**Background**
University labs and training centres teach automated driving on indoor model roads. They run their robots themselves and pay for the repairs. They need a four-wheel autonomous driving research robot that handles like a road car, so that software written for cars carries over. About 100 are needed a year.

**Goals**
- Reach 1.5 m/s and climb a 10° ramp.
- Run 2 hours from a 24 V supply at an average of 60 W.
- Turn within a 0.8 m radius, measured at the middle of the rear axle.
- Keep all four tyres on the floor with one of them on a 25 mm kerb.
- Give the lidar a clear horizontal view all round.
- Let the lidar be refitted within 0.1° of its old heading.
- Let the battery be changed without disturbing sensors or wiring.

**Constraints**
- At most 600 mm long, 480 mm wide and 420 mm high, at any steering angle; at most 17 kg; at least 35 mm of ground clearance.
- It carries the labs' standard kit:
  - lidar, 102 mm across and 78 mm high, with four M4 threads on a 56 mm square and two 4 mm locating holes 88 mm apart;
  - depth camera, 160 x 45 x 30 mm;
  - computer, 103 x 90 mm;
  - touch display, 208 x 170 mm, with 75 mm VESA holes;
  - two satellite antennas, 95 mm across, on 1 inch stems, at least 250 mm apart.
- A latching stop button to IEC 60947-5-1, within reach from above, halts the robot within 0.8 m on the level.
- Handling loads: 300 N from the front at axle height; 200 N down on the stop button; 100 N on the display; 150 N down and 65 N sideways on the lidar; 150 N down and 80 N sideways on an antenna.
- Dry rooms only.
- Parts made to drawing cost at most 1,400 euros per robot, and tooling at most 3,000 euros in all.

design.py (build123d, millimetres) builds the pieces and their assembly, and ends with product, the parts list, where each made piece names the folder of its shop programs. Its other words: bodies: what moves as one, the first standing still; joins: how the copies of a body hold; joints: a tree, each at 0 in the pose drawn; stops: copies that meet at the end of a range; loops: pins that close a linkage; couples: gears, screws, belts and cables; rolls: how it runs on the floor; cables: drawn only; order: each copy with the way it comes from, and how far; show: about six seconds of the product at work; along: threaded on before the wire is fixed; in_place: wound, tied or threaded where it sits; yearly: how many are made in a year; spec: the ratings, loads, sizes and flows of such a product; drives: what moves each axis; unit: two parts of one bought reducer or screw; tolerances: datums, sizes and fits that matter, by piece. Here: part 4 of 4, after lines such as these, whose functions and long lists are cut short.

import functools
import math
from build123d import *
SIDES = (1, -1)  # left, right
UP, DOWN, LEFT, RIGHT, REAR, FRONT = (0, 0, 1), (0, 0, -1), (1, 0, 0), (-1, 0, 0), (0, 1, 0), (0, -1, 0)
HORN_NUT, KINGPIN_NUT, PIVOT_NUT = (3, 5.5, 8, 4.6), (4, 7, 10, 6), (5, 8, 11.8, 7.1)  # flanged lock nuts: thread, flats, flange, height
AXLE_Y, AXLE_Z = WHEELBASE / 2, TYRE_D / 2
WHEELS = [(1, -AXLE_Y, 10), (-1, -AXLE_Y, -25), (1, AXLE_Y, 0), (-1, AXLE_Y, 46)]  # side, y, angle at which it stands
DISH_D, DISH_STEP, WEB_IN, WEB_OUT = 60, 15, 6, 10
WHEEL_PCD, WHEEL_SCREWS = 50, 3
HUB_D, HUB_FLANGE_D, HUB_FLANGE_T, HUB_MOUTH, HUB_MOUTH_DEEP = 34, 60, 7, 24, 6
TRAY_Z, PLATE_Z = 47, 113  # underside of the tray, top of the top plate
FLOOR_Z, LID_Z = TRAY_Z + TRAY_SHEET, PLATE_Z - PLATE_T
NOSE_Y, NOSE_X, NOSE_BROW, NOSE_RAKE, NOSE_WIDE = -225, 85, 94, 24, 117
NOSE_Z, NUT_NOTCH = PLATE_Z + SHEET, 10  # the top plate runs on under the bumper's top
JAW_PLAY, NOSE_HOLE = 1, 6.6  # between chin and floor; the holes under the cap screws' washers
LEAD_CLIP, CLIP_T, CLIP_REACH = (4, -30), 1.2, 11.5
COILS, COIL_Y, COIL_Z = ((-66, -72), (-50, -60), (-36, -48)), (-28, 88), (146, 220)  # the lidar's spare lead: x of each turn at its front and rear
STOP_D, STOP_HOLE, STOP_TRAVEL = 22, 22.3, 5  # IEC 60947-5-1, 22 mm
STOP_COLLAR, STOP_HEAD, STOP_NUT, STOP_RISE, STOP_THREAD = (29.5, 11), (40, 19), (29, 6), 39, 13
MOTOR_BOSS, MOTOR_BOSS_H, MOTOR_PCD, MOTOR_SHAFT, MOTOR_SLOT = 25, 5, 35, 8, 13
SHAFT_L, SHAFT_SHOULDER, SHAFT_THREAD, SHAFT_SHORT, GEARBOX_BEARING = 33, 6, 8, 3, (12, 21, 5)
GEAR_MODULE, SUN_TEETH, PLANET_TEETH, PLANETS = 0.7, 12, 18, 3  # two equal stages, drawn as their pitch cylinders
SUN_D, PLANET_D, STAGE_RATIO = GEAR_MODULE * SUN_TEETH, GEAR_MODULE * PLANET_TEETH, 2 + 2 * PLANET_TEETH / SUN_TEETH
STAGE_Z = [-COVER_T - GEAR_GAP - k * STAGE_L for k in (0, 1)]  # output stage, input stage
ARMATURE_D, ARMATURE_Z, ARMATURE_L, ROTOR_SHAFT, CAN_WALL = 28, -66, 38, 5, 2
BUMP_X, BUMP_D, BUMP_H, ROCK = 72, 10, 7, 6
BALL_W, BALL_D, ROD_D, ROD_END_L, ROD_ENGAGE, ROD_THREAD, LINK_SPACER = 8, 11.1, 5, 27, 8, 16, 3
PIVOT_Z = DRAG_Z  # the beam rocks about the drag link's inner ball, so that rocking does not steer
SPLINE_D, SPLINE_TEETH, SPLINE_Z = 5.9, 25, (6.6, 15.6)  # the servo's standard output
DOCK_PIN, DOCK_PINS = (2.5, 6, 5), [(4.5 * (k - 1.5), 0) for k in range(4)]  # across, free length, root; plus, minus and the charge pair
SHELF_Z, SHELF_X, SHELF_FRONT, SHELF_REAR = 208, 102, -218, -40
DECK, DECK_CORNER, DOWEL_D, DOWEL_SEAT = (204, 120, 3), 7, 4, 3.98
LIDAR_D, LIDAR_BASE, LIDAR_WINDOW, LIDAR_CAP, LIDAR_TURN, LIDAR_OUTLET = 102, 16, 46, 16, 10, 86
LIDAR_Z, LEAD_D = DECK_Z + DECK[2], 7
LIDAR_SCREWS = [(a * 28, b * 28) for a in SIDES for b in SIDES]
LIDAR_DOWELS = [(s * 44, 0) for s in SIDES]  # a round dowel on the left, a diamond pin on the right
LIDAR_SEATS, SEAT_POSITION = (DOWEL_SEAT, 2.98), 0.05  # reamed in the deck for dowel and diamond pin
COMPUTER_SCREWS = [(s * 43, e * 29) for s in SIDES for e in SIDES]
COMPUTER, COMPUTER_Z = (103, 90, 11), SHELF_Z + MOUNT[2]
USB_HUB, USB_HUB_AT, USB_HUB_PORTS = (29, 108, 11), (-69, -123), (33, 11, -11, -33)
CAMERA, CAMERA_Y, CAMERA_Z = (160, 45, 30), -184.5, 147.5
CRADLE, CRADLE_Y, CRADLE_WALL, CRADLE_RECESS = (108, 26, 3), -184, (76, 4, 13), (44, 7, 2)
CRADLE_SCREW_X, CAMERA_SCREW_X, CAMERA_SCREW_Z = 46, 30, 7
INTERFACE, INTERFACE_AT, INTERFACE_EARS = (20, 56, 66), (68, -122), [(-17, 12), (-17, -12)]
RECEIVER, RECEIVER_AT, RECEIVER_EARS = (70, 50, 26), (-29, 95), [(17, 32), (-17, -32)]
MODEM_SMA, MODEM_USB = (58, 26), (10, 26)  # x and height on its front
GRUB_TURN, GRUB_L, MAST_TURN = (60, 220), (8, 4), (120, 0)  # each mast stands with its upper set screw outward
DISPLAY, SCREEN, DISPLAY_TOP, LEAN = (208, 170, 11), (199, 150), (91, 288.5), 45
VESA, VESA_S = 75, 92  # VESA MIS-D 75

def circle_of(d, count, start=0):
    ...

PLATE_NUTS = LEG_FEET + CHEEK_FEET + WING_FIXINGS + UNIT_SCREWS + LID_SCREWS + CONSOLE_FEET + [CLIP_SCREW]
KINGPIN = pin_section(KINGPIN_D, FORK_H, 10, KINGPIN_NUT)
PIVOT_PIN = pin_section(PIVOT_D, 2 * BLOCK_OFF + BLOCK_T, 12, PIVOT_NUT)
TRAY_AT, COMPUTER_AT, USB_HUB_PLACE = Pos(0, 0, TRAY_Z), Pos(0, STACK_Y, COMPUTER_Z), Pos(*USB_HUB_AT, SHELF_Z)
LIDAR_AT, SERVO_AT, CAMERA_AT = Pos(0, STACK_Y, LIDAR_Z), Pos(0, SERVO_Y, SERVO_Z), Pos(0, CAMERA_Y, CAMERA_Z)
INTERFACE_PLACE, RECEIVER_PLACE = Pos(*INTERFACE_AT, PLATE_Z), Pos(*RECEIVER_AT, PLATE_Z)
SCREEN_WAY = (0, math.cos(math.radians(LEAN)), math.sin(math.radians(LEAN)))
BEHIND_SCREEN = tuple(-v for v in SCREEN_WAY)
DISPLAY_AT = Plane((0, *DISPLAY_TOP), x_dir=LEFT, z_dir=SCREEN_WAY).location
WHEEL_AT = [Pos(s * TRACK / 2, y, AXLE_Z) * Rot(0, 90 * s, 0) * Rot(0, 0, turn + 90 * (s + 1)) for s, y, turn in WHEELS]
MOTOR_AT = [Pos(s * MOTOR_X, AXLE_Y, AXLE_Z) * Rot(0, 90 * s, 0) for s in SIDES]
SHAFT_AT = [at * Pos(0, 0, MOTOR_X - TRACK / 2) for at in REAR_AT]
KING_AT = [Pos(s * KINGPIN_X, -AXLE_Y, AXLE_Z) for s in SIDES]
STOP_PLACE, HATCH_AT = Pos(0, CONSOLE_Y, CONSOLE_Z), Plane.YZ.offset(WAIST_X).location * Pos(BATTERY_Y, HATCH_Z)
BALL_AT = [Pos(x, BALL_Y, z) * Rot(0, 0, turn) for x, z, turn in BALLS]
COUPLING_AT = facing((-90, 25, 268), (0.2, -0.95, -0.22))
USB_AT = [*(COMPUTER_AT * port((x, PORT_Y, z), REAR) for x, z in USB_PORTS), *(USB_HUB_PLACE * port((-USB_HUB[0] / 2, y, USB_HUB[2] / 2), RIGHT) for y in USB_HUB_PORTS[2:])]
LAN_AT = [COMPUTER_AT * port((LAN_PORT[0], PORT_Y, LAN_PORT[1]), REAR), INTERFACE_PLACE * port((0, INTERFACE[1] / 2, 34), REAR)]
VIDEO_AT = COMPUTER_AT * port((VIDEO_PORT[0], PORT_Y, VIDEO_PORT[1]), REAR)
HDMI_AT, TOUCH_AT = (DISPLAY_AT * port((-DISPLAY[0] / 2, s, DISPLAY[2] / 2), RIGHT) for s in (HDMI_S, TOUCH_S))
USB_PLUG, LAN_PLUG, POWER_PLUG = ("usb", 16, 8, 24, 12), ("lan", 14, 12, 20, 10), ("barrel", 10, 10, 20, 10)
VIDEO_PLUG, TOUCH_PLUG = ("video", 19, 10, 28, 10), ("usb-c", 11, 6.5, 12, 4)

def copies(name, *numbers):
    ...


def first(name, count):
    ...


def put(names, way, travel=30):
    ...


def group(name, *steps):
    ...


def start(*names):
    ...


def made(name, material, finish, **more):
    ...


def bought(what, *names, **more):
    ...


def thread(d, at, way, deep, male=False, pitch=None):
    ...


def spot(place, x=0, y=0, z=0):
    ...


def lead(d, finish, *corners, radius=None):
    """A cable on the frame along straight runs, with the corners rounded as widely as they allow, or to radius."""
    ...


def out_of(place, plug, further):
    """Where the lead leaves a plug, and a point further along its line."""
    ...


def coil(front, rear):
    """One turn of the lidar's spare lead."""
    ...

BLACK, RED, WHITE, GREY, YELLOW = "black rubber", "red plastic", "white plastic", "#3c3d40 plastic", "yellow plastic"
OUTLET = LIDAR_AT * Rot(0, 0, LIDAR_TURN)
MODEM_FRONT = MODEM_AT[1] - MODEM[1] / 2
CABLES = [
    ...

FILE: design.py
    lead(5, GREY, *out_of(LAN_AT[1], LAN_PLUG, 36), (118, -52, 170), (116, -66, 226), (88, -62, 254), (-2, -10, 262), *out_of(LAN_AT[0], LAN_PLUG, 50)[::-1]),
    lead(3, BLACK, *out_of(USB_AT[0], USB_PLUG, 16), (-46, -40, 224), (-67, -46, SHELF_Z + 9), spot(USB_HUB_PLACE, 2, USB_HUB[1] / 2, 9)),
    lead(3, BLACK, *(spot(USB_HUB_PLACE, 2, s * USB_HUB[1] / 2, 9) for s in SIDES)),  # the hub's lead lies along its channel
    lead(2, BLACK, *(spot(COMPUTER_AT, x, -31, COMPUTER[2] + z) for x, z in ((-29, 16), (-38, 16), (-38, 0))), radius=6),  # the fan's lead
    lead(3.5, WHITE, *out_of(TOUCH_AT, TOUCH_PLUG, 18), (-142, 160, 204), (-112, 105, 228), (-62, 62, 256), *out_of(USB_AT[1], USB_PLUG, 50)[::-1]),
    lead(3.5, BLACK, *out_of(USB_AT[2], USB_PLUG, 60), (2, 24, 170), (-5, 34, PLATE_Z + 12), spot(RECEIVER_PLACE, 24, -RECEIVER[1] / 2, 12)),
    lead(4, BLACK, *out_of(USB_AT[3], USB_PLUG, 80), (MODEM_USB[0] + 8, 90, 200), *((MODEM_USB[0], MODEM_FRONT - y, PLATE_Z + MODEM_USB[1]) for y in (40, 0))),
    lead(4, BLACK, spot(HDMI_AT, 0, -12, 6.5), spot(HDMI_AT, 0, -48, 6.5), (-40, 122, 190), (-28, 70, 228),
         *(at for x in (-20, -13) for at in ((x, -14, 228), (x + 2, -14, 156), (x + 4, 66, 156), (x + 6, 66, 226))), *out_of(VIDEO_AT, VIDEO_PLUG, 26)[::-1]),
    lead(LEAD_D, GREY, spot(OUTLET, 0, LIDAR_OUTLET, LIDAR_BASE / 2), spot(OUTLET, 0, LIDAR_OUTLET + 40, LIDAR_BASE / 2), (-52, 88, 279),
         *(spot(COUPLING_AT, z=z) for z in (-68, -26, 0, 26, 70)), (-72, -30, 200), *(at for turn in COILS for at in coil(*turn)),
         *((LEAD_CLIP[0] + dx, LEAD_CLIP[1], PLATE_Z + CLIP_T + LEAD_D / 2) for dx in (-34, 34)), (LEAD_CLIP[0] + 34, LEAD_CLIP[1], PLATE_Z + 54),
         *(spot(INTERFACE_PLACE, 0, INTERFACE[1] / 2 + out, 54) for out in (30, 10))),
    *[lead(d, GREY, spot(COUPLING_AT, z=s * a), spot(COUPLING_AT, z=s * b)) for s in SIDES for d, a, b in ((12, 11, 30), (9.5, 30, 42))],  # the connector's moulded boots
]


def knuckle_body(k):
    return [*(f"{name}-{k}" for name in ("Knuckle", "Kingpin", "Kingpin nut", "Stub axle", "Bearing spacer", "Hub spacer", "Axle screw", "Rod end ball", "Link nut")),
            *copies("Front bearing inner", 2 * k - 1, 2 * k)]


def planets(k, stage):
    return copies("Planet", *(PLANETS * (2 * k - 2 + stage) + n + 1 for n in range(PLANETS)))


def wheel_body(k):
    if k < 3:
        own = [f"Front hub-{k}", *copies("Front bearing outer", 2 * k - 1, 2 * k)]
    else:
        own = [*(f"{name}-{k - 2}" for name in ("Rear hub", "Motor shaft", "Key", "Rear bearing inner", "Hub washer", "Hub screw")), *planets(k - 2, 0)]
    return [f"Rim-{k}", f"Tyre-{k}", f"Bead ring-{k}", *copies("Wheel screw", 3 * k - 2, 3 * k - 1, 3 * k), *own]


def bearing(name, k):
    return [f"{name} bearing outer-{k}", f"{name} bearing inner-{k}"]


def hinge(name, on, moves, at, axis, **more):
    return {"name": name, "type": "hinge", "on": on, "moves": moves, "at": list(at), "axis": list(axis), **more}


def rear_drive_steps(k, out, inward):
    unit = [*(f"{name}-{k}" for name in ("Gearbox", "Thrust washer", "Motor can", "Motor brake", "Encoder", "Motor rotor", "Input carrier", "Motor shaft")),
            *copies("Gearbox bearing", 2 * k - 1, 2 * k), *copies("Motor magnet", 2 * k - 1, 2 * k), *planets(k, 0), *planets(k, 1)]
    return [{"put": unit, "path": [[inward[0] * (MOTOR_BOSS_H + 1), 0, 0], [0, 0, 70]]},
            put(f"Key-{k}", spot(Rot(SHAFT_AT[k - 1].orientation), 1), 10),
            put(f"Bearing housing-{k}", out, 40), put(copies("Motor screw", *range(4 * k - 3, 4 * k + 1)), out, 40),
            group(f"rear hub {k}", start(f"Rear hub-{k}"), put(bearing("Rear", k), inward)), put(f"@rear hub {k}", out, 40), put(f"Hub washer-{k}", out, 45), put(f"Hub screw-{k}", out, 45)]


def block_steps(k, toward_beam):
    return group(f"pivot block {k}", start(f"Pivot block-{k}"), put(copies("Thrust pad", 2 * k - 1, 2 * k), toward_beam), put(copies("Block dowel", 2 * k - 1, 2 * k), UP))


def knuckle_steps(k, out, inward):
    return [group(f"knuckle {k}", start(f"Knuckle-{k}"), put(f"Stub axle-{k}", inward, 70)), put(f"@knuckle {k}", out, 70),
            put(f"Kingpin-{k}", UP, 55), put(f"Kingpin nut-{k}", DOWN), put(f"Bearing spacer-{k}", out),
            group(f"front hub {k}", start(f"Front hub-{k}"), put(bearing("Front", 2 * k - 1), inward), put(f"Hub spacer-{k}", out), put(bearing("Front", 2 * k), out)),
            put(f"@front hub {k}", out), put(f"Axle screw-{k}", out)]


def link_steps(name, k):
    ends = [step for n, way in ((k, LEFT), (k + 1, RIGHT)) for step in (put(f"Jam nut-{n}", way), put([f"Rod end-{n}", f"Rod end ball-{n}"], way))]
    return group(name.lower(), start(f"{name}-1"), *ends)


def antenna_steps(k, name):
    grubs = [put(f"{screw}-{k}", spot(Rot(0, 0, turn + MAST_TURN[k - 1]), 1), 12) for screw, turn in zip(("Spigot screw", "Post screw"), GRUB_TURN)]
    three = (3 * k - 2, 3 * k - 1, 3 * k)
    return [group(name.lower(), start(f"{name}-1"), put(copies("Foot nut", *three), DOWN), put(f"Mast grommet-{k}", UP)),
            put("@" + name.lower(), UP), put(copies("Antenna shelf screw", 2 * k - 1, 2 * k), UP),
            group(f"mast {k}", start(f"Antenna foot-{k}"), put(f"Antenna post-{k}", UP, 40), grubs[0]), put(f"@mast {k}", UP),
            put(copies("Foot screw", *three), UP), put(f"Antenna-{k}", UP, 40), grubs[1]]


def wheel_steps(k, out):
    return [group(f"wheel {k}", start(f"Rim-{k}"), put(f"Tyre-{k}", out, 50), put(f"Bead ring-{k}", out)),
            put(f"@wheel {k}", out, 60), put(copies("Wheel screw", 3 * k - 2, 3 * k - 1, 3 * k), out)]


PANEL, PLATE_STEEL, BAR, STEEL, POWDER = "aluminium 5052-H32", "structural steel S355", "aluminium 6061-T6", "steel C45", "#1d1e21 paint"
BLACK_STEEL, BRIGHT, PLASTIC = "blackened steel", "zinc steel", "black plastic"
MOTOR = "planetary gear motor 42 mm, 24 V 60 W, 25:1, 230 rpm, 2 N m, spring-applied brake 24 V 5 W 0.1 N m on the rotor, encoder, keyed shaft with shoulder and end thread"
SERVO = "hobby servo standard, digital, 7.4 V, 3.2 N m, 25-tooth output"
SAVER = "servo saver for a 25-tooth output, 33 across, four nested spring rings spread 6 mm, aluminium arm with an M3 hole at 26, gives way at 2 N m, stops after 15 degrees"
LIDAR = "spinning lidar, 16 lines, 102 x 78, 12 V 10 W, with motor and lead"
JETSON = "Jetson Orin Nano developer kit, 12 V 15 W, with fan"
ASTRA = "depth camera 160 mm, USB, 5 V 2.4 W"
MONITOR = "touch display 9.7 inch, HDMI, USB-C, 5 V 5 W"
GNSS = "dual-antenna RTK receiver with inertial sensor, USB, 5 V 2 W"
STOP = "latching emergency stop, mushroom 40, for a 22 mm hole, two opening contacts, 24 V 3 A"
ROD_END = "rod end ISO 12240-4, series K, bore 5, tapped M5"
PACK = "slide-in lithium-ion battery pack 24 V 6.4 Ah, 7S2P, with protection board, thermistor, fused charge line, sunk socket and pull loop"
DOCK = "keyed blind-mate panel plug for the slide-in pack, 4 pins of 20 A, with leads"
COUPLING = "circular connector, 8 poles, in the lidar's lead"
COMPUTER_PARTS = [f"Computer {name}-1" for name in ("base", "board", "module", "cooler", "ports")]
LIDAR_PARTS = [f"Lidar {name}-1" for name in ("base", "outlet", "window", "cap", "rotor")]
LIDAR_PINS = ["Lidar dowel-1", "Lidar diamond pin-1"]
SAVER_PARTS = ["Saver hub-1", "Saver spring-1", "Servo horn-1"]
BOARD_PLUGS = {f"{kind} socket-{k}": f"{kind} plug-{k}" for kind, count in (("Inlet", 1), ("Outlet", 3), ("Signal", 2), ("Servo", 1), ("Data", 1), ("Stop", 1)) for k in range(1, count + 1)}
LID_PLUGS = ["Outlet plug-3", "Stop plug-1", "Data plug-1"]  # converter, stop button and USB: none fits another's socket
WHEEL_NAMES = ["front left wheel", "front right wheel", "rear left wheel", "rear right wheel"]
MOTORS = [(1, "left"), (2, "right")]
HUB_THREADS = [thread(4, (x, y, WEB_IN), DOWN, HUB_FLANGE_T) for x, y in circle_of(WHEEL_PCD, WHEEL_SCREWS)]
STEERING = [-37, 40]  # 30 degrees at the inner wheel, either way

product = {
    "name": "Autonomous driving research robot",
    "yearly": 100,
    "pieces": {
        **made("Tray", PANEL, POWDER), **made("Top plate", PANEL, "#2c2e33 paint"), **made("Bumper", PANEL, "#3a3d44 paint"),
        **made("Servo bridge", PANEL, POWDER), **made("Battery strap", PANEL, POWDER), **made("Battery hatch", PANEL, POWDER), **made("Battery pad", "rubber EPDM", BLACK),
        **made("Ballast plate", PLATE_STEEL, POWDER), **made("Service lid", PANEL, POWDER), **made("Stop console", PANEL, POWDER), **made("Controller", "FR4", "green plastic"),
        **made("Rim", BAR, "#141517 paint"), **made("Bead ring", BAR, "aluminium"), **made("Front hub", BAR, "aluminium", threads=HUB_THREADS),
        **made("Rear hub", BAR, "aluminium", threads=HUB_THREADS), **made("Bearing housing", BAR, "aluminium"),
        **made("Beam", BAR, "dark grey paint"), **made("Pivot block", BAR, "aluminium"), **made("Knuckle", BAR, "aluminium"),
        **made("Kingpin", STEEL, BLACK_STEEL, threads=[thread(KINGPIN_NUT[0], (0, 0, KINGPIN[0][1]), UP, KINGPIN_NUT[3], True)]),
        **made("Pivot pin", STEEL, BLACK_STEEL, threads=[thread(PIVOT_NUT[0], (0, 0, PIVOT_PIN[0][1]), UP, PIVOT_NUT[3], True)]),
        **made("Stub axle", STEEL, BLACK_STEEL), **made("Thrust pad", "acetal (POM)", PLASTIC), **made("Horn spacer", "stainless steel 303", "steel"),
        **made("Bearing spacer", "stainless steel 303", "steel"), **made("Link spacer", "stainless steel 303", "steel"), **made("Hub washer", "stainless steel 303", "steel"),
        **made("Hub spacer", "stainless steel 303", "steel"), **made("Tie rod", "mild steel S235", "zinc steel"), **made("Drag link", "mild steel S235", "zinc steel"),
        **made("Computer shelf", PLATE_STEEL, POWDER), **made("Computer mount", "acetal (POM)", PLASTIC), **made("Deck standoff", "brass C360", "brass"),
        **made("Lidar deck", PANEL, "#26272b paint"), **made("Camera cradle", "PA12", PLASTIC),
        **made("Display carrier", PANEL, POWDER), **made("Left cheek", PANEL, POWDER), **made("Right cheek", PANEL, POWDER),
        **made("Left antenna shelf", PANEL, "#2c2e33 paint"), **made("Right antenna shelf", PANEL, "#2c2e33 paint"),
        **made("Antenna foot", "PA12", "white paint"), **made("Antenna post", BAR, "#62b4ee paint"),
        **bought("airless rubber tyre 6 x 2, 150 x 46", "Tyre", material="rubber NR", finish="#2a2a2c rubber", grams=560),
        **bought(MOTOR, "Gearbox", material="steel", finish="zinc steel", grams=170, threads=[thread(4, (x, y, 0), DOWN, 8) for x, y in circle_of(MOTOR_PCD, 4)]),
        **bought(MOTOR, "Motor shaft", material=STEEL, finish="steel", grams=42, threads=[thread(3, (0, 0, SHAFT_L), DOWN, SHAFT_THREAD)]),
        **bought(MOTOR, "Gearbox bearing", "Thrust washer", material="bearing steel 100Cr6", finish="steel", grams=4),
        **bought(MOTOR, "Planet", material="sintered steel", finish=BLACK_STEEL, grams=7), **bought(MOTOR, "Input carrier", material="sintered steel", finish="steel", grams=24),
        **bought(MOTOR, "Motor can", material="steel", finish="zinc steel", grams=150), **bought(MOTOR, "Motor magnet", material="ferrite", finish=GREY, grams=38),
        **bought(MOTOR, "Motor rotor", material="steel", finish="copper", grams=170), **bought(MOTOR, "Encoder", material="PA6", finish=PLASTIC, grams=10),
        **bought(MOTOR, "Motor brake", material="steel", finish=BLACK_STEEL, grams=150),
        **bought("round-ended key to DIN 6885, 3 x 3, 18 long", "Key", material=STEEL, finish="steel", grams=1.2),
        **bought(SERVO, "Servo", material="PA6-GF30", finish=PLASTIC, grams=62),
        **bought(SERVO, "Servo output", material="steel", finish="steel", grams=2, threads=[thread(3, (0, 0, SPLINE_Z[1]), DOWN, 7)]),
        **bought(SAVER, "Servo horn", material=BAR, finish="aluminium", grams=7.5), **bought(SAVER, "Saver hub", material=BAR, finish="aluminium", grams=14),
        **bought(SAVER, "Saver spring", material="spring steel", finish=BLACK_STEEL, grams=23.5),
        **bought(ROD_END, "Rod end", material="steel", finish="zinc steel", grams=12, threads=[thread(5, (ROD_END_L, 0, 0), RIGHT, 11)]),
        **bought(ROD_END, "Rod end ball", material="bearing steel 100Cr6", finish="chrome", grams=4),
        **bought("BEARING 608", "Front bearing inner", "Front bearing outer"), **bought("BEARING 6803", "Rear bearing inner", "Rear bearing outer"),
        **bought("flanged sintered bush 6 x 10 x 6, flange 14 x 2", "Kingpin bush", material="sintered bronze", finish="bronze", grams=3),
        **bought("flanged sintered bush 8 x 12 x 8, flange 16 x 2", "Pivot bush", material="sintered bronze", finish="bronze", grams=5),
        **bought("self-adhesive rubber bumper 10 x 7", "Bump stop", material="rubber", finish=BLACK, grams=0.6),
        **bought("rubber grommet for a 25 mm hole, 25 x 19, 3 mm panel", "Grommet", material="rubber", finish=BLACK, grams=2.5),
        **bought("rubber grommet for a 16 mm hole, 16 x 10, 4 mm panel", "Mast grommet", material="rubber", finish=BLACK, grams=1.5),
        **bought(PACK, "Battery", material="PVC", finish=PLASTIC, grams=800), **bought(PACK, "Pull loop", material="fabric", finish=RED, grams=1.5),
        **bought(DOCK, "Battery plug", material="PA6", finish=PLASTIC, grams=12), **bought(DOCK, "Plug pin", material="brass", finish="brass", grams=0.45),
        **bought("keyed XT30 connector, 15 A, male, upright on the board", "Inlet socket", material="PA6", finish=YELLOW, grams=1),
        **bought("keyed XT30 connector, 15 A, female, upright on the board", "Outlet socket", material="PA6", finish=YELLOW, grams=1),
        **bought("keyed XT30 connector, 15 A, female, on its leads", "Inlet plug", material="PA6", finish=YELLOW, grams=1),
        **bought("keyed XT30 connector, 15 A, male, on its leads", "Outlet plug", material="PA6", finish=YELLOW, grams=1),
        **bought("JST XH header, 6 poles, upright", "Signal socket", material="PA6", finish=WHITE, grams=0.6),
        **bought("JST XH plug, 6 poles, crimped on its lead", "Signal plug", material="PA6", finish=WHITE, grams=0.6),
        **bought("JST XH header, 3 poles, upright", "Servo socket", material="PA6", finish=WHITE, grams=0.3),
        **bought("JST XH plug, 3 poles, crimped on its lead", "Servo plug", material="PA6", finish=WHITE, grams=0.3),
        **bought("JST XH header, 5 poles, upright", "Data socket", material="PA6", finish=WHITE, grams=0.5),
        **bought("JST XH plug, 5 poles, crimped on its lead", "Data plug", material="PA6", finish=WHITE, grams=0.5),
        **bought("Molex Micro-Fit 3.0 header, 2 x 2 poles, upright", "Stop socket", material="PA6", finish=PLASTIC, grams=0.8),
        **bought("Molex Micro-Fit 3.0 plug, 2 x 2 poles, latching, crimped on its lead", "Stop plug", material="PA6", finish=PLASTIC, grams=0.8),
        **bought("self-adhesive nylon cable clip, 12 x 12, for a 2.5 mm lead", "Coax clip", material="PA6", finish=PLASTIC, grams=0.3),
        **bought("self-adhesive nylon cable clip, 12 x 12, for a 3 to 3.5 mm lead", "Cable clip", material="PA6", finish=PLASTIC, grams=0.3),
        **bought("self-adhesive nylon mount, 12 x 12, with its cable tie", "Loom tie", material="PA6", finish=PLASTIC, grams=0.4),
        **bought("black nylon P-clip for a 7 mm lead and an M4 screw", "Lead clip", material="PA6", finish=PLASTIC, grams=0.7),
        **bought("black nylon cable tie, 3.6 wide, tail cut flush", "Coil tie", material="PA6", finish=PLASTIC, grams=0.5),
        **bought("snap-in rocker switch, on-off, 16 A, for a 28.7 x 22 hole in a 3 mm panel", "Main switch", material="PA6", finish=PLASTIC, grams=8),
        **bought("panel fuse holder M12 for 5 x 20, with time-lag fuse 16 A", "Fuse holder", material="PA6", finish=PLASTIC, grams=8, threads=[thread(12, (0, 0, 0), DOWN, 11, True, 1)]),
        **bought("panel nut M12 x 1", "Fuse holder nut", material="PA6", finish=PLASTIC, grams=0.4, threads=[thread(12, (0, 0, 0), UP, 3, pitch=1)]),
        **bought("DC barrel socket, panel 5.5 x 2.1, M8, 30 V 3 A", "Charge socket", material="brass", finish="steel", grams=4, threads=[thread(8, (0, 0, 0), DOWN, 8, True, 1)]),
        **bought("panel nut M8 x 1", "Charge socket nut", material="brass", finish="steel", grams=1, threads=[thread(8, (0, 0, 0), UP, 2, pitch=1)]),
        **bought(STOP, "Stop button body", material="PA6", finish=YELLOW, grams=14, threads=[thread(STOP_D, (0, 0, -0.5), DOWN, STOP_THREAD - 0.5, True, 1.5)]),
        **bought(STOP, "Stop button head", material="PA6", finish=RED, grams=14), **bought(STOP, "Stop button contacts", material="PA6", finish="grey plastic", grams=28),
        **bought(STOP, "Stop button nut", material="PA6", finish="grey plastic", grams=4, threads=[thread(STOP_D, (0, 0, 0), UP, STOP_NUT[1], pitch=1.5)]),
        **bought("potted DC converter 24 V to 12 V, 120 W, finned", "Converter", material="aluminium A380", finish="#8d9094 paint", grams=290),
        **bought("lidar interface box, Ethernet, 12 V", "Lidar interface", material="aluminium", finish=POWDER, grams=110),
        **bought(GNSS, "Receiver", material="aluminium", finish=POWDER, grams=140), **bought(GNSS, "Receiver lamp", material="PC", finish="#ff2a1c plastic", grams=0.2),
        **bought("radio modem for correction data, 868 MHz, SMA socket, USB, 5 V 3 W", "Modem", material="aluminium", finish=POWDER, grams=320),
        **bought("quarter-wave whip aerial, 868 MHz, on a base tapped M4, with coaxial lead and SMA plug", "Modem aerial", material="TPU", finish=PLASTIC, grams=22,
                 threads=[thread(4, (0, 0, 0), UP, 8)]),
        **bought("multi-band satellite antenna, mushroom, 95 mm, active, with coaxial lead", "Antenna", material="ASA", finish=WHITE, grams=190),
        **bought(ASTRA, "Camera", material="ABS", finish="#17181a plastic", grams=300,
                 threads=[thread(3, (s * CAMERA_SCREW_X, CRADLE_Y - CRADLE[1] / 2 + CRADLE_WALL[1] - CAMERA_Y, NOSE_Z + CAMERA_SCREW_Z - CAMERA_Z), REAR, 8) for s in SIDES]),
        **bought(ASTRA, "Camera lens", material="glass", finish="#5b5d63 plastic", grams=0.5),
        **bought(JETSON, "Computer base", material="ABS", finish="#2b2c30 plastic", grams=35, threads=[thread(3, (x, y, 0), UP, 8) for x, y in COMPUTER_SCREWS]),
        **bought(JETSON, "Computer board", material="FR4", finish="#1c1d1f plastic", grams=45), **bought(JETSON, "Computer module", material="FR4", finish="#a9a58c plastic", grams=22),
        **bought(JETSON, "Computer cooler", material="aluminium", finish="black paint", grams=55), **bought(JETSON, "Computer ports", material="steel", finish="steel", grams=20),
        **bought("USB hub, 4 ports, 5 V, with lead", "USB hub", material="aluminium", finish="#aeb3bf paint", grams=60),
        **bought(LIDAR, "Lidar base", material="aluminium", finish="#d5d8dc paint", grams=400,
                 threads=[thread(4, (x, y, 0), UP, 9) for x, y in LIDAR_SCREWS]),
        **bought(LIDAR, "Lidar outlet", material="TPU", finish=GREY, grams=8), **bought(LIDAR, "Lidar window", material="PC", finish="#08080a plastic", grams=45),
        **bought(LIDAR, "Lidar cap", material="aluminium", finish="#d5d8dc paint", grams=170), **bought(LIDAR, "Lidar rotor", material="aluminium", finish="black paint", grams=380),
        **bought(COUPLING, "Lead coupling", material="brass", finish="chrome", grams=18),
        **bought(MONITOR, "Display", material="aluminium", finish="#2c2e33 paint", grams=420, threads=[thread(4, (a * VESA / 2, VESA_S + b * VESA / 2, 0), UP, 7) for a in SIDES for b in SIDES]),
        **bought(MONITOR, "Screen", material="glass", finish="#08080a plastic", grams=60),
        **bought("USB-A plug, moulded on its lead", "USB plug", material="PVC", finish=PLASTIC, grams=5),
        **bought("RJ45 plug, moulded on its lead", "Ethernet plug", material="PVC", finish=GREY, grams=4),
        **bought("DC barrel plug 5.5 x 2.5, moulded on its lead", "Power plug", material="PVC", finish=PLASTIC, grams=5),
        **bought("DisplayPort plug, moulded on its lead", "Video plug", material="PVC", finish=PLASTIC, grams=10),
        **bought("USB-C plug, moulded on its lead", "Touch plug", material="PVC", finish=WHITE, grams=2),
        **bought("mini HDMI plug, angled, moulded on its lead", "HDMI plug", material="PVC", finish=PLASTIC, grams=6),
        **bought("hexagon standoff M5 x 60, female-female, 8 across flats, brass", "Pillar", material="brass", finish="brass", grams=24,
                 threads=[thread(5, (0, 0, 0), UP, 12), thread(5, (0, 0, LID_Z - FLOOR_Z), DOWN, 12)]),
        # Screws and jam nuts in metal go in with medium threadlocker
        **bought("CLINCH M4", "Tray nut", "Hatch nut", "Plate nut", "Bumper nut", "Foot nut", "Carrier nut"), **bought("CLINCH M3", "Bridge nut", "Shelf nut", "Strap nut"),
        **bought("STANDOFF M3x10", "Board post"), **bought("ISO2338 4x8", "Lidar dowel"), **bought("ISO2338 4x12", "Block dowel"),
        **bought("diamond locating pin, head 4 x 5 with lands of 0.8, press-in shank 3 m6 x 3", "Lidar diamond pin", material="steel", finish="steel", grams=0.5),
        **bought("ISO7380 M5x12", "Floor screw", "Plate screw", "Block screw", finish=BLACK_STEEL), **bought("ISO4762 M5x12", "Nose screw", finish=BLACK_STEEL),
        **bought("ISO7380 M5x16", "Ballast screw", finish=BLACK_STEEL),
        **bought("socket cap screw M5 x 16 with captive spring washer and washer 10", "Bumper screw", material="steel", finish=BLACK_STEEL, threads=[thread(5, (0, 0, 0), DOWN, 13.8, True)]),
        **bought("ISO7380 M3x20", "Horn bolt"), **bought("ISO7380 M3x12", "Saver screw"), **bought("ISO7380 M5x30", "Link bolt"), **bought("ISO7380 M5x40", "Long link bolt"),
        **bought("ISO7380 M4x8", "Strap screw", "Bridge screw", "Unit screw", "Leg screw", "Cheek screw", "Carrier screw", "Display screw", "Lid screw", "Cradle screw", finish=BLACK_STEEL),
        **bought("ISO7380 M4x10", "Aerial screw", "Lidar screw", "Foot screw", finish=BLACK_STEEL),
        **bought("ISO7380 M4x8", "Hatch screw", "Console screw", finish=BLACK_STEEL), **bought("ISO7380 M3x6", "Plug screw", finish=BLACK_STEEL),
        **bought("ISO7380 M4x35", "Motor screw"), **bought("ISO4762 M4x10", "Wheel screw", finish=BRIGHT),
        **bought("ISO10642 M4x10", "Antenna shelf screw", finish=BLACK_STEEL), **bought("ISO4026 M4x4", "Post screw", finish=BLACK_STEEL), **bought("ISO4026 M4x8", "Spigot screw", finish=BLACK_STEEL),
        **bought("ISO7380 M3x8", "Board screw", "Standoff screw", "Deck screw", finish=BLACK_STEEL), **bought("ISO7380 M3x10", "Mount screw", finish=BRIGHT),
        **bought("ISO4762 M3x10", "Camera screw", finish=BRIGHT), **bought("ISO10642 M3x12", "Computer screw"),
        **bought("ISO7040 M5", "Link nut"), **bought("ISO4035 M5", "Jam nut"),
        **bought("flanged nylon-insert lock nut DIN 6926, M5", "Pivot nut", material="steel", finish=BRIGHT, threads=[thread(5, (0, 0, 0), UP, PIVOT_NUT[3])]),
        **bought("flanged nylon-insert lock nut, M4", "Kingpin nut", material="steel", finish=BRIGHT, threads=[thread(4, (0, 0, 0), UP, KINGPIN_NUT[3])]),
        **bought("flanged nylon-insert lock nut, M3", "Horn nut", material="steel", finish=BRIGHT, threads=[thread(3, (0, 0, 0), UP, HORN_NUT[3])]),
        **bought("button head screw M3 x 8 with captive washer 7 and locking patch", "Servo screw", material="steel", finish=BLACK_STEEL, threads=[thread(3, (0, 0, 0), DOWN, 7, True)]),
        **bought("button head screw M4 x 10 with captive washer 9 and locking patch", "Clip screw", material="steel", finish=BLACK_STEEL, threads=[thread(4, (0, 0, 0), DOWN, 9, True)]),
        **bought("button head screw M5 x 10 with captive washer 11 and locking patch", "Axle screw", material="steel", finish=BRIGHT, threads=[thread(5, (0, 0, 0), DOWN, 9, True)]),
        **bought("socket cap screw M3 x 12 with locking patch", "Hub screw", material="steel", finish=BRIGHT, threads=[thread(3, (0, 0, 0), DOWN, 12, True)]),
    },

    "bodies": {
        "frame": ["Tray-1"],
        "beam": ["Beam-1", *first("Pivot bush", 2), *first("Kingpin bush", 4)],
        "left knuckle": [*knuckle_body(1), "Rod end ball-3", "Link spacer-1", "Long link bolt-1"],
        "right knuckle": [*knuckle_body(2), "Link bolt-1"],
        "tie rod": ["Tie rod-1", *copies("Rod end", 1, 2), *copies("Jam nut", 1, 2)],
        "drag link": ["Drag link-1", *copies("Rod end", 3, 4), *copies("Jam nut", 3, 4)],
        "horn": ["Servo output-1", *SAVER_PARTS, "Saver screw-1", "Rod end ball-4", "Horn spacer-1", "Horn bolt-1", "Horn nut-1"],  # the saver is stiff until a knock
        **{name: wheel_body(k) for k, name in enumerate(WHEEL_NAMES, 1)},
        **{f"{side} input carrier": [f"Input carrier-{k}", *planets(k, 1)] for k, side in MOTORS},
        **{f"{side} motor rotor": [f"Motor rotor-{k}"] for k, side in MOTORS},
        "lidar rotor": ["Lidar rotor-1"],
        "stop head": ["Stop button head-1"],
    },
    "joins": [
        *([nut, sheet, "press"] for nuts, sheet in ((first("Tray nut", 6) + first("Hatch nut", 2) + first("Board post", 4), "Tray-1"), (first("Plate nut", len(PLATE_NUTS)), "Top plate-1"), (first("Bumper nut", 2), "Bumper-1"),
                                                    (first("Bridge nut", 4), "Servo bridge-1"), (first("Shelf nut", 4), "Computer shelf-1"), (first("Carrier nut", 4), "Display carrier-1"),
                                                    (copies("Foot nut", 1, 2, 3), "Left antenna shelf-1"), (copies("Foot nut", 4, 5, 6), "Right antenna shelf-1"),
                                                    (first("Strap nut", 2), "Battery strap-1"), (first("Plug pin", len(DOCK_PINS)), "Battery plug-1"),
                                                    (LIDAR_PINS, "Lidar deck-1"), (first("Pivot bush", 2) + first("Kingpin bush", 4), "Beam-1")) for nut in nuts),
        *([f"{name}-{k}", f"Rim-{k}", "press"] for name in ("Tyre", "Bead ring") for k in range(1, 5)),  # the tyres are stretched on
        *([f"Front bearing outer-{k}", f"Front hub-{(k + 1) // 2}", "press"] for k in range(1, 5)),
        *([f"{a}-{k}", f"{b}-{k}", "press"] for k in (1, 2) for a, b in (("Stub axle", "Knuckle"), ("Rear bearing inner", "Rear hub"))),
        *([f"{name}-{k}", f"Pivot block-{(k + 1) // 2}", "press"] for name in ("Thrust pad", "Block dowel") for k in range(1, 5)),
        *([name, "Controller-1", "solder"] for name in BOARD_PLUGS),
        *([name, "Top plate-1", "snap"] for name in first("Grommet", 2)), ["Main switch-1", "Tray-1", "snap"],
        ["Mast grommet-1", "Left antenna shelf-1", "snap"], ["Mast grommet-2", "Right antenna shelf-1", "snap"],
        *([name, "Tray-1", "glue"] for name in (*first("Bump stop", 2), *first("Loom tie", 2), "Cable clip-3")), ["USB hub-1", "Computer shelf-1", "glue"],  # self-adhesive, or on foam tape
        *([name, "Top plate-1", "glue"] for name in first("Coax clip", 4) + first("Cable clip", 2)),
        *([name, "Battery hatch-1", "glue"] for name in first("Battery pad", 2)), ["Pull loop-1", "Battery-1", "glue"],
        # The plugs are held by their sockets' springs and latches, and pull out by hand
        *([name, "Computer ports-1", "press"] for name in (*first("USB plug", 4), "Ethernet plug-1", "Power plug-1", "Video plug-1")),
        *([name, "USB hub-1", "press"] for name in copies("USB plug", 5, 6)), *([name, "Lidar interface-1", "press"] for name in ("Ethernet plug-2", "Power plug-2")),
        *([name, "Display-1", "press"] for name in ("Touch plug-1", "HDMI plug-1")), *([plug, name, "press"] for name, plug in BOARD_PLUGS.items()),
    ],
    "joints": [
        hinge("steering", "frame", "horn", spot(SERVO_AT), UP, range=STEERING, after={"rocker": 0}),  # it steers at any angle of the beam
        hinge("rocker", "frame", "beam", (0, -AXLE_Y, PIVOT_Z), REAR, range=[-ROCK, ROCK], holds_by="load"),
        hinge("left kingpin", "beam", "left knuckle", spot(KING_AT[0]), UP), hinge("right kingpin", "beam", "right knuckle", spot(KING_AT[1]), UP),
        hinge("tie rod eye", "left knuckle", "tie rod", spot(BALL_AT[0]), UP),  # both ends of the tie rod are balls that only turn
        {"name": "drag link eye", "type": "ball", "on": "horn", "moves": "drag link", "at": spot(BALL_AT[3]), "axis": UP},
        *(hinge(name, on, name, spot(at), LEFT) for name, on, at in zip(WHEEL_NAMES, ("left knuckle", "right knuckle", "frame", "frame"), WHEEL_AT)),
        *(hinge(f"{side} {name}", "frame", f"{side} {name}", spot(MOTOR_AT[k - 1], z=z), LEFT) for k, side in MOTORS for name, z in (("input carrier", STAGE_Z[1]), ("motor rotor", ARMATURE_Z))),
        hinge("lidar", "frame", "lidar rotor", spot(LIDAR_AT, z=LIDAR_BASE), UP),
        {"name": "stop button", "type": "slide", "on": "frame", "moves": "stop head", "at": spot(STOP_PLACE, z=STOP_RISE), "axis": DOWN, "range": [0, STOP_TRAVEL]},  # it latches, and a twist frees it
    ],
    "loops": [{"between": ["tie rod", "right knuckle"], "at": spot(BALL_AT[1]), "axis": UP},
              {"between": ["drag link", "left knuckle"], "at": spot(BALL_AT[2]), "axis": UP, "type": "ball"}],
    "couples": [
        *({"follows": f"{side} input carrier", "drive": f"rear {side} wheel", "ratio": STAGE_RATIO, "between": [f"Input carrier-{k}", f"Motor shaft-{k}"], "unit": True} for k, side in MOTORS),
        *({"follows": f"{side} motor rotor", "drive": f"{side} input carrier", "ratio": STAGE_RATIO, "between": [f"Motor rotor-{k}", f"Input carrier-{k}"], "unit": True} for k, side in MOTORS),
    ],
    "stops": [{"joint": "rocker", "at": s * ROCK, "between": ["Beam-1", f"Bump stop-{k}"]} for k, s in enumerate(SIDES, 1)],
    "drives": [
        *({"joint": f"rear {side} wheel", "by": [f"Motor can-{k}", f"Motor rotor-{k}"], "rated": 2, "peak": 5, "speed": 1380, "brake": True} for k, side in MOTORS),
        {"joint": "steering", "by": ["Servo-1", "Servo output-1"], "rated": 1.1, "peak": 3.2, "speed": 300, "brake": False},
        {"joint": "lidar", "by": ["Lidar base-1", "Lidar rotor-1"], "rated": 0.02, "peak": 0.05, "speed": 7200, "brake": False},
    ],
    "rolls": {"along": FRONT, "wheels": [[name, f"Tyre-{k}"] for k, name in enumerate(WHEEL_NAMES, 1)]},
    "cables": CABLES,
    "order": [
        start("Tray-1"), put(first("Tray nut", 6) + first("Board post", 4), DOWN), put(first("Hatch nut", 2), RIGHT),
        put(["Main switch-1", "Charge socket-1"], REAR, 45), put(["Charge socket nut-1", "Cable clip-3"], FRONT, 40),
        put("Fuse holder-1", RIGHT, 45), put(["Fuse holder nut-1", *first("Loom tie", 2)], LEFT, 40),
        *rear_drive_steps(1, LEFT, RIGHT), *rear_drive_steps(2, RIGHT, LEFT),
        group("front axle", start("Beam-1"), put(copies("Kingpin bush", 1, 3), UP), put(copies("Kingpin bush", 2, 4), DOWN), put("Pivot bush-1", REAR), put("Pivot bush-2", FRONT),
              block_steps(1, FRONT), block_steps(2, REAR),
              group("pivot", start("Pivot pin-1"), put("@pivot block 1", FRONT, 70)), put("@pivot", REAR, 60), put("@pivot block 2", FRONT), put("Pivot nut-1", FRONT),
              *knuckle_steps(1, LEFT, RIGHT), *knuckle_steps(2, RIGHT, LEFT),
              link_steps("Tie rod", 1), put("@tie rod", DOWN), put("Link bolt-1", UP, 40), put("Link nut-2", DOWN)),
        put(first("Bump stop", 2), UP), put("@front axle", UP, 70), put(first("Block screw", 4), DOWN),
        link_steps("Drag link", 3), group("drag link and spacer", start("@drag link"), put("Horn spacer-1", UP)),
        group("steering servo", start("Servo bridge-1"), put(first("Bridge nut", 4), DOWN), put(["Servo-1", "Servo output-1"], UP, 40), put(first("Servo screw", 4), UP),
              put(SAVER_PARTS, UP), put("Saver screw-1", UP), put("@drag link and spacer", FRONT), put("Horn bolt-1", UP), put("Horn nut-1", DOWN, 12)),
        put("Link spacer-1", UP), put("@steering servo", UP, 70), put(first("Bridge screw", 2), UP), put("Long link bolt-1", UP, 45), put("Link nut-1", DOWN),
        group("battery strap", start("Battery strap-1"), put(first("Strap nut", 2), RIGHT), put(["Battery plug-1", *first("Plug pin", len(DOCK_PINS))], LEFT, 160), put(first("Plug screw", 2), LEFT, 160)),
        put("@battery strap", UP, 70), put(first("Strap screw", 4), UP),
        group("controller", start("Controller-1"), put(list(BOARD_PLUGS), UP)), put("@controller", UP, 70), put(first("Board screw", 4), UP),
        put([plug for plug in BOARD_PLUGS.values() if plug not in LID_PLUGS], UP),
        put(first("Pillar", 8), UP, 70), put(first("Floor screw", 2) + first("Nose screw", 2), DOWN),
        put("Ballast plate-1", DOWN), put(first("Ballast screw", 4), DOWN),
        group("stop console", start("Stop console-1"), put(["Stop button body-1", "Stop button head-1"], UP), put("Stop button nut-1", DOWN, 60), put("Stop button contacts-1", DOWN, 60)),
        group("top plate", start("Top plate-1"), put(first("Plate nut", len(PLATE_NUTS)), DOWN), put(first("Grommet", 2), UP), put(first("Coax clip", 4), DOWN),
              put(first("Cable clip", 2), UP), put("@stop console", UP), put(first("Console screw", 4), UP),
              put("Modem aerial-1", UP), put("Aerial screw-1", DOWN), put(["Receiver-1", "Receiver lamp-1"], UP), put(copies("Unit screw", 5, 6), UP),
              *antenna_steps(1, "Left antenna shelf"), *antenna_steps(2, "Right antenna shelf")),  # the leads of antennas and stop button are clipped on the bench
        put("@top plate", UP), put(first("Plate screw", 6), UP),
        group("bumper", start("Bumper-1"), put(first("Bumper nut", 2), DOWN, 12)),
        {"put": ["@bumper"], "path": [[0, 0, JAW_PLAY / 2], [0, -70, 0]]}, put(first("Bumper screw", 2), UP),
        put("Lead clip-1", UP), put("Clip screw-1", UP),
        group("interface", start("Lidar interface-1"), put(["Ethernet plug-2", "Power plug-2"], REAR, 15)), put("@interface", UP),
        put(["Converter-1", "Modem-1"], UP), put(copies("Unit screw", 1, 2, 3, 4, 7, 8), UP),
        put("Camera cradle-1", UP), put(first("Cradle screw", 2), UP), put(["Camera-1", *first("Camera lens", 3)], UP), put(first("Camera screw", 2), FRONT),
        group("computer", start(*COMPUTER_PARTS), put("Computer mount-1", DOWN), put(first("Computer screw", 4), DOWN)),
        group("shelf", start("Computer shelf-1"), put(first("Shelf nut", 4), DOWN), put("@computer", UP), put(first("Mount screw", 4), UP), put("USB hub-1", UP),
              put(first("Deck standoff", 4), UP), put(first("Standoff screw", 4), DOWN)),
        put("@shelf", UP, 110), put(first("Leg screw", 4), UP, 12),
        put([*first("USB plug", 4), "Ethernet plug-1", "Power plug-1", "Video plug-1"], REAR, 15), put(copies("USB plug", 5, 6), RIGHT, 15),
        put(LID_PLUGS, UP, 60), put("Service lid-1", UP), put(first("Lid screw", 2), UP),
        group("lidar", start("Lidar deck-1"), put(LIDAR_PINS, UP), put(LIDAR_PARTS, UP), put(first("Lidar screw", 4), DOWN)), put("@lidar", UP), put(first("Deck screw", 4), UP),
        put(["Left cheek-1", "Right cheek-1"], UP), put(first("Cheek screw", 4), UP),
        group("display", start("Display carrier-1"), put(copies("Carrier nut", 1, 2), RIGHT), put(copies("Carrier nut", 3, 4), LEFT), put(["Display-1", "Screen-1"], SCREEN_WAY), put(first("Display screw", 4), BEHIND_SCREEN)),
        put("@display", UP, 80), put(copies("Carrier screw", 1, 2), LEFT), put(copies("Carrier screw", 3, 4), RIGHT), put(["Touch plug-1", "HDMI plug-1"], RIGHT, 15),
        put("Lead coupling-1", UP), {"put": first("Coil tie", 2), "in_place": "tied"},
        *(step for k, (s, _, _) in enumerate(WHEELS, 1) for step in wheel_steps(k, (s, 0, 0))),
        put(["Battery-1", "Pull loop-1"], LEFT, 160),
        group("hatch", start("Battery hatch-1"), put(first("Battery pad", 2), RIGHT)), put("@hatch", LEFT), put(first("Hatch screw", 2), LEFT),
    ],
    "show": [
        {"move": {"steering": steering, "rocker": 0, "roll": roll, "lidar": 720 * k}, "seconds": seconds}
        for k, (steering, roll, seconds) in enumerate([(0, 0, 0.5), (0, 400, 1.6), (STEERING[0], 400, 0.7), (STEERING[1], 400, 1.1), (0, 400, 0.7), (0, 0, 1.6)], 1)
    ],
    "tolerances": {"Lidar deck": {"general": "ISO 2768-mK", "datums": [(0, 0, DECK[2]), *((x, y, DECK[2] / 2) for x, y in LIDAR_DOWELS)],
                                  "features": [{"at": (x, y, DECK[2] / 2), "size": "H7", "position": SEAT_POSITION} for x, y in LIDAR_DOWELS]}},
    "spec": {
        "grams": 16500,
        "volts": 24, "watts": 60, "run_hours": 2,
        "loads": [  # a knock on the bumper, a slap on the stop button, a hand on display, lidar and antenna, and the side push that tips or slides the robot
            {"on": "Bumper-1", "newtons": 300, "way": REAR, "at": (0, NOSE_Y, AXLE_Z)}, {"on": "Stop button body-1", "newtons": 200, "way": DOWN},
            {"on": "Display-1", "newtons": 100, "way": BEHIND_SCREEN, "at": spot(DISPLAY_AT, 0, 20, DISPLAY[2])},
            {"on": "Lidar cap-1", "newtons": 150, "way": DOWN}, {"on": "Lidar cap-1", "newtons": 65, "way": LEFT},
            {"on": "Antenna-1", "newtons": 150, "way": DOWN}, {"on": "Antenna-2", "newtons": 80, "way": LEFT},
        ],
    },
}
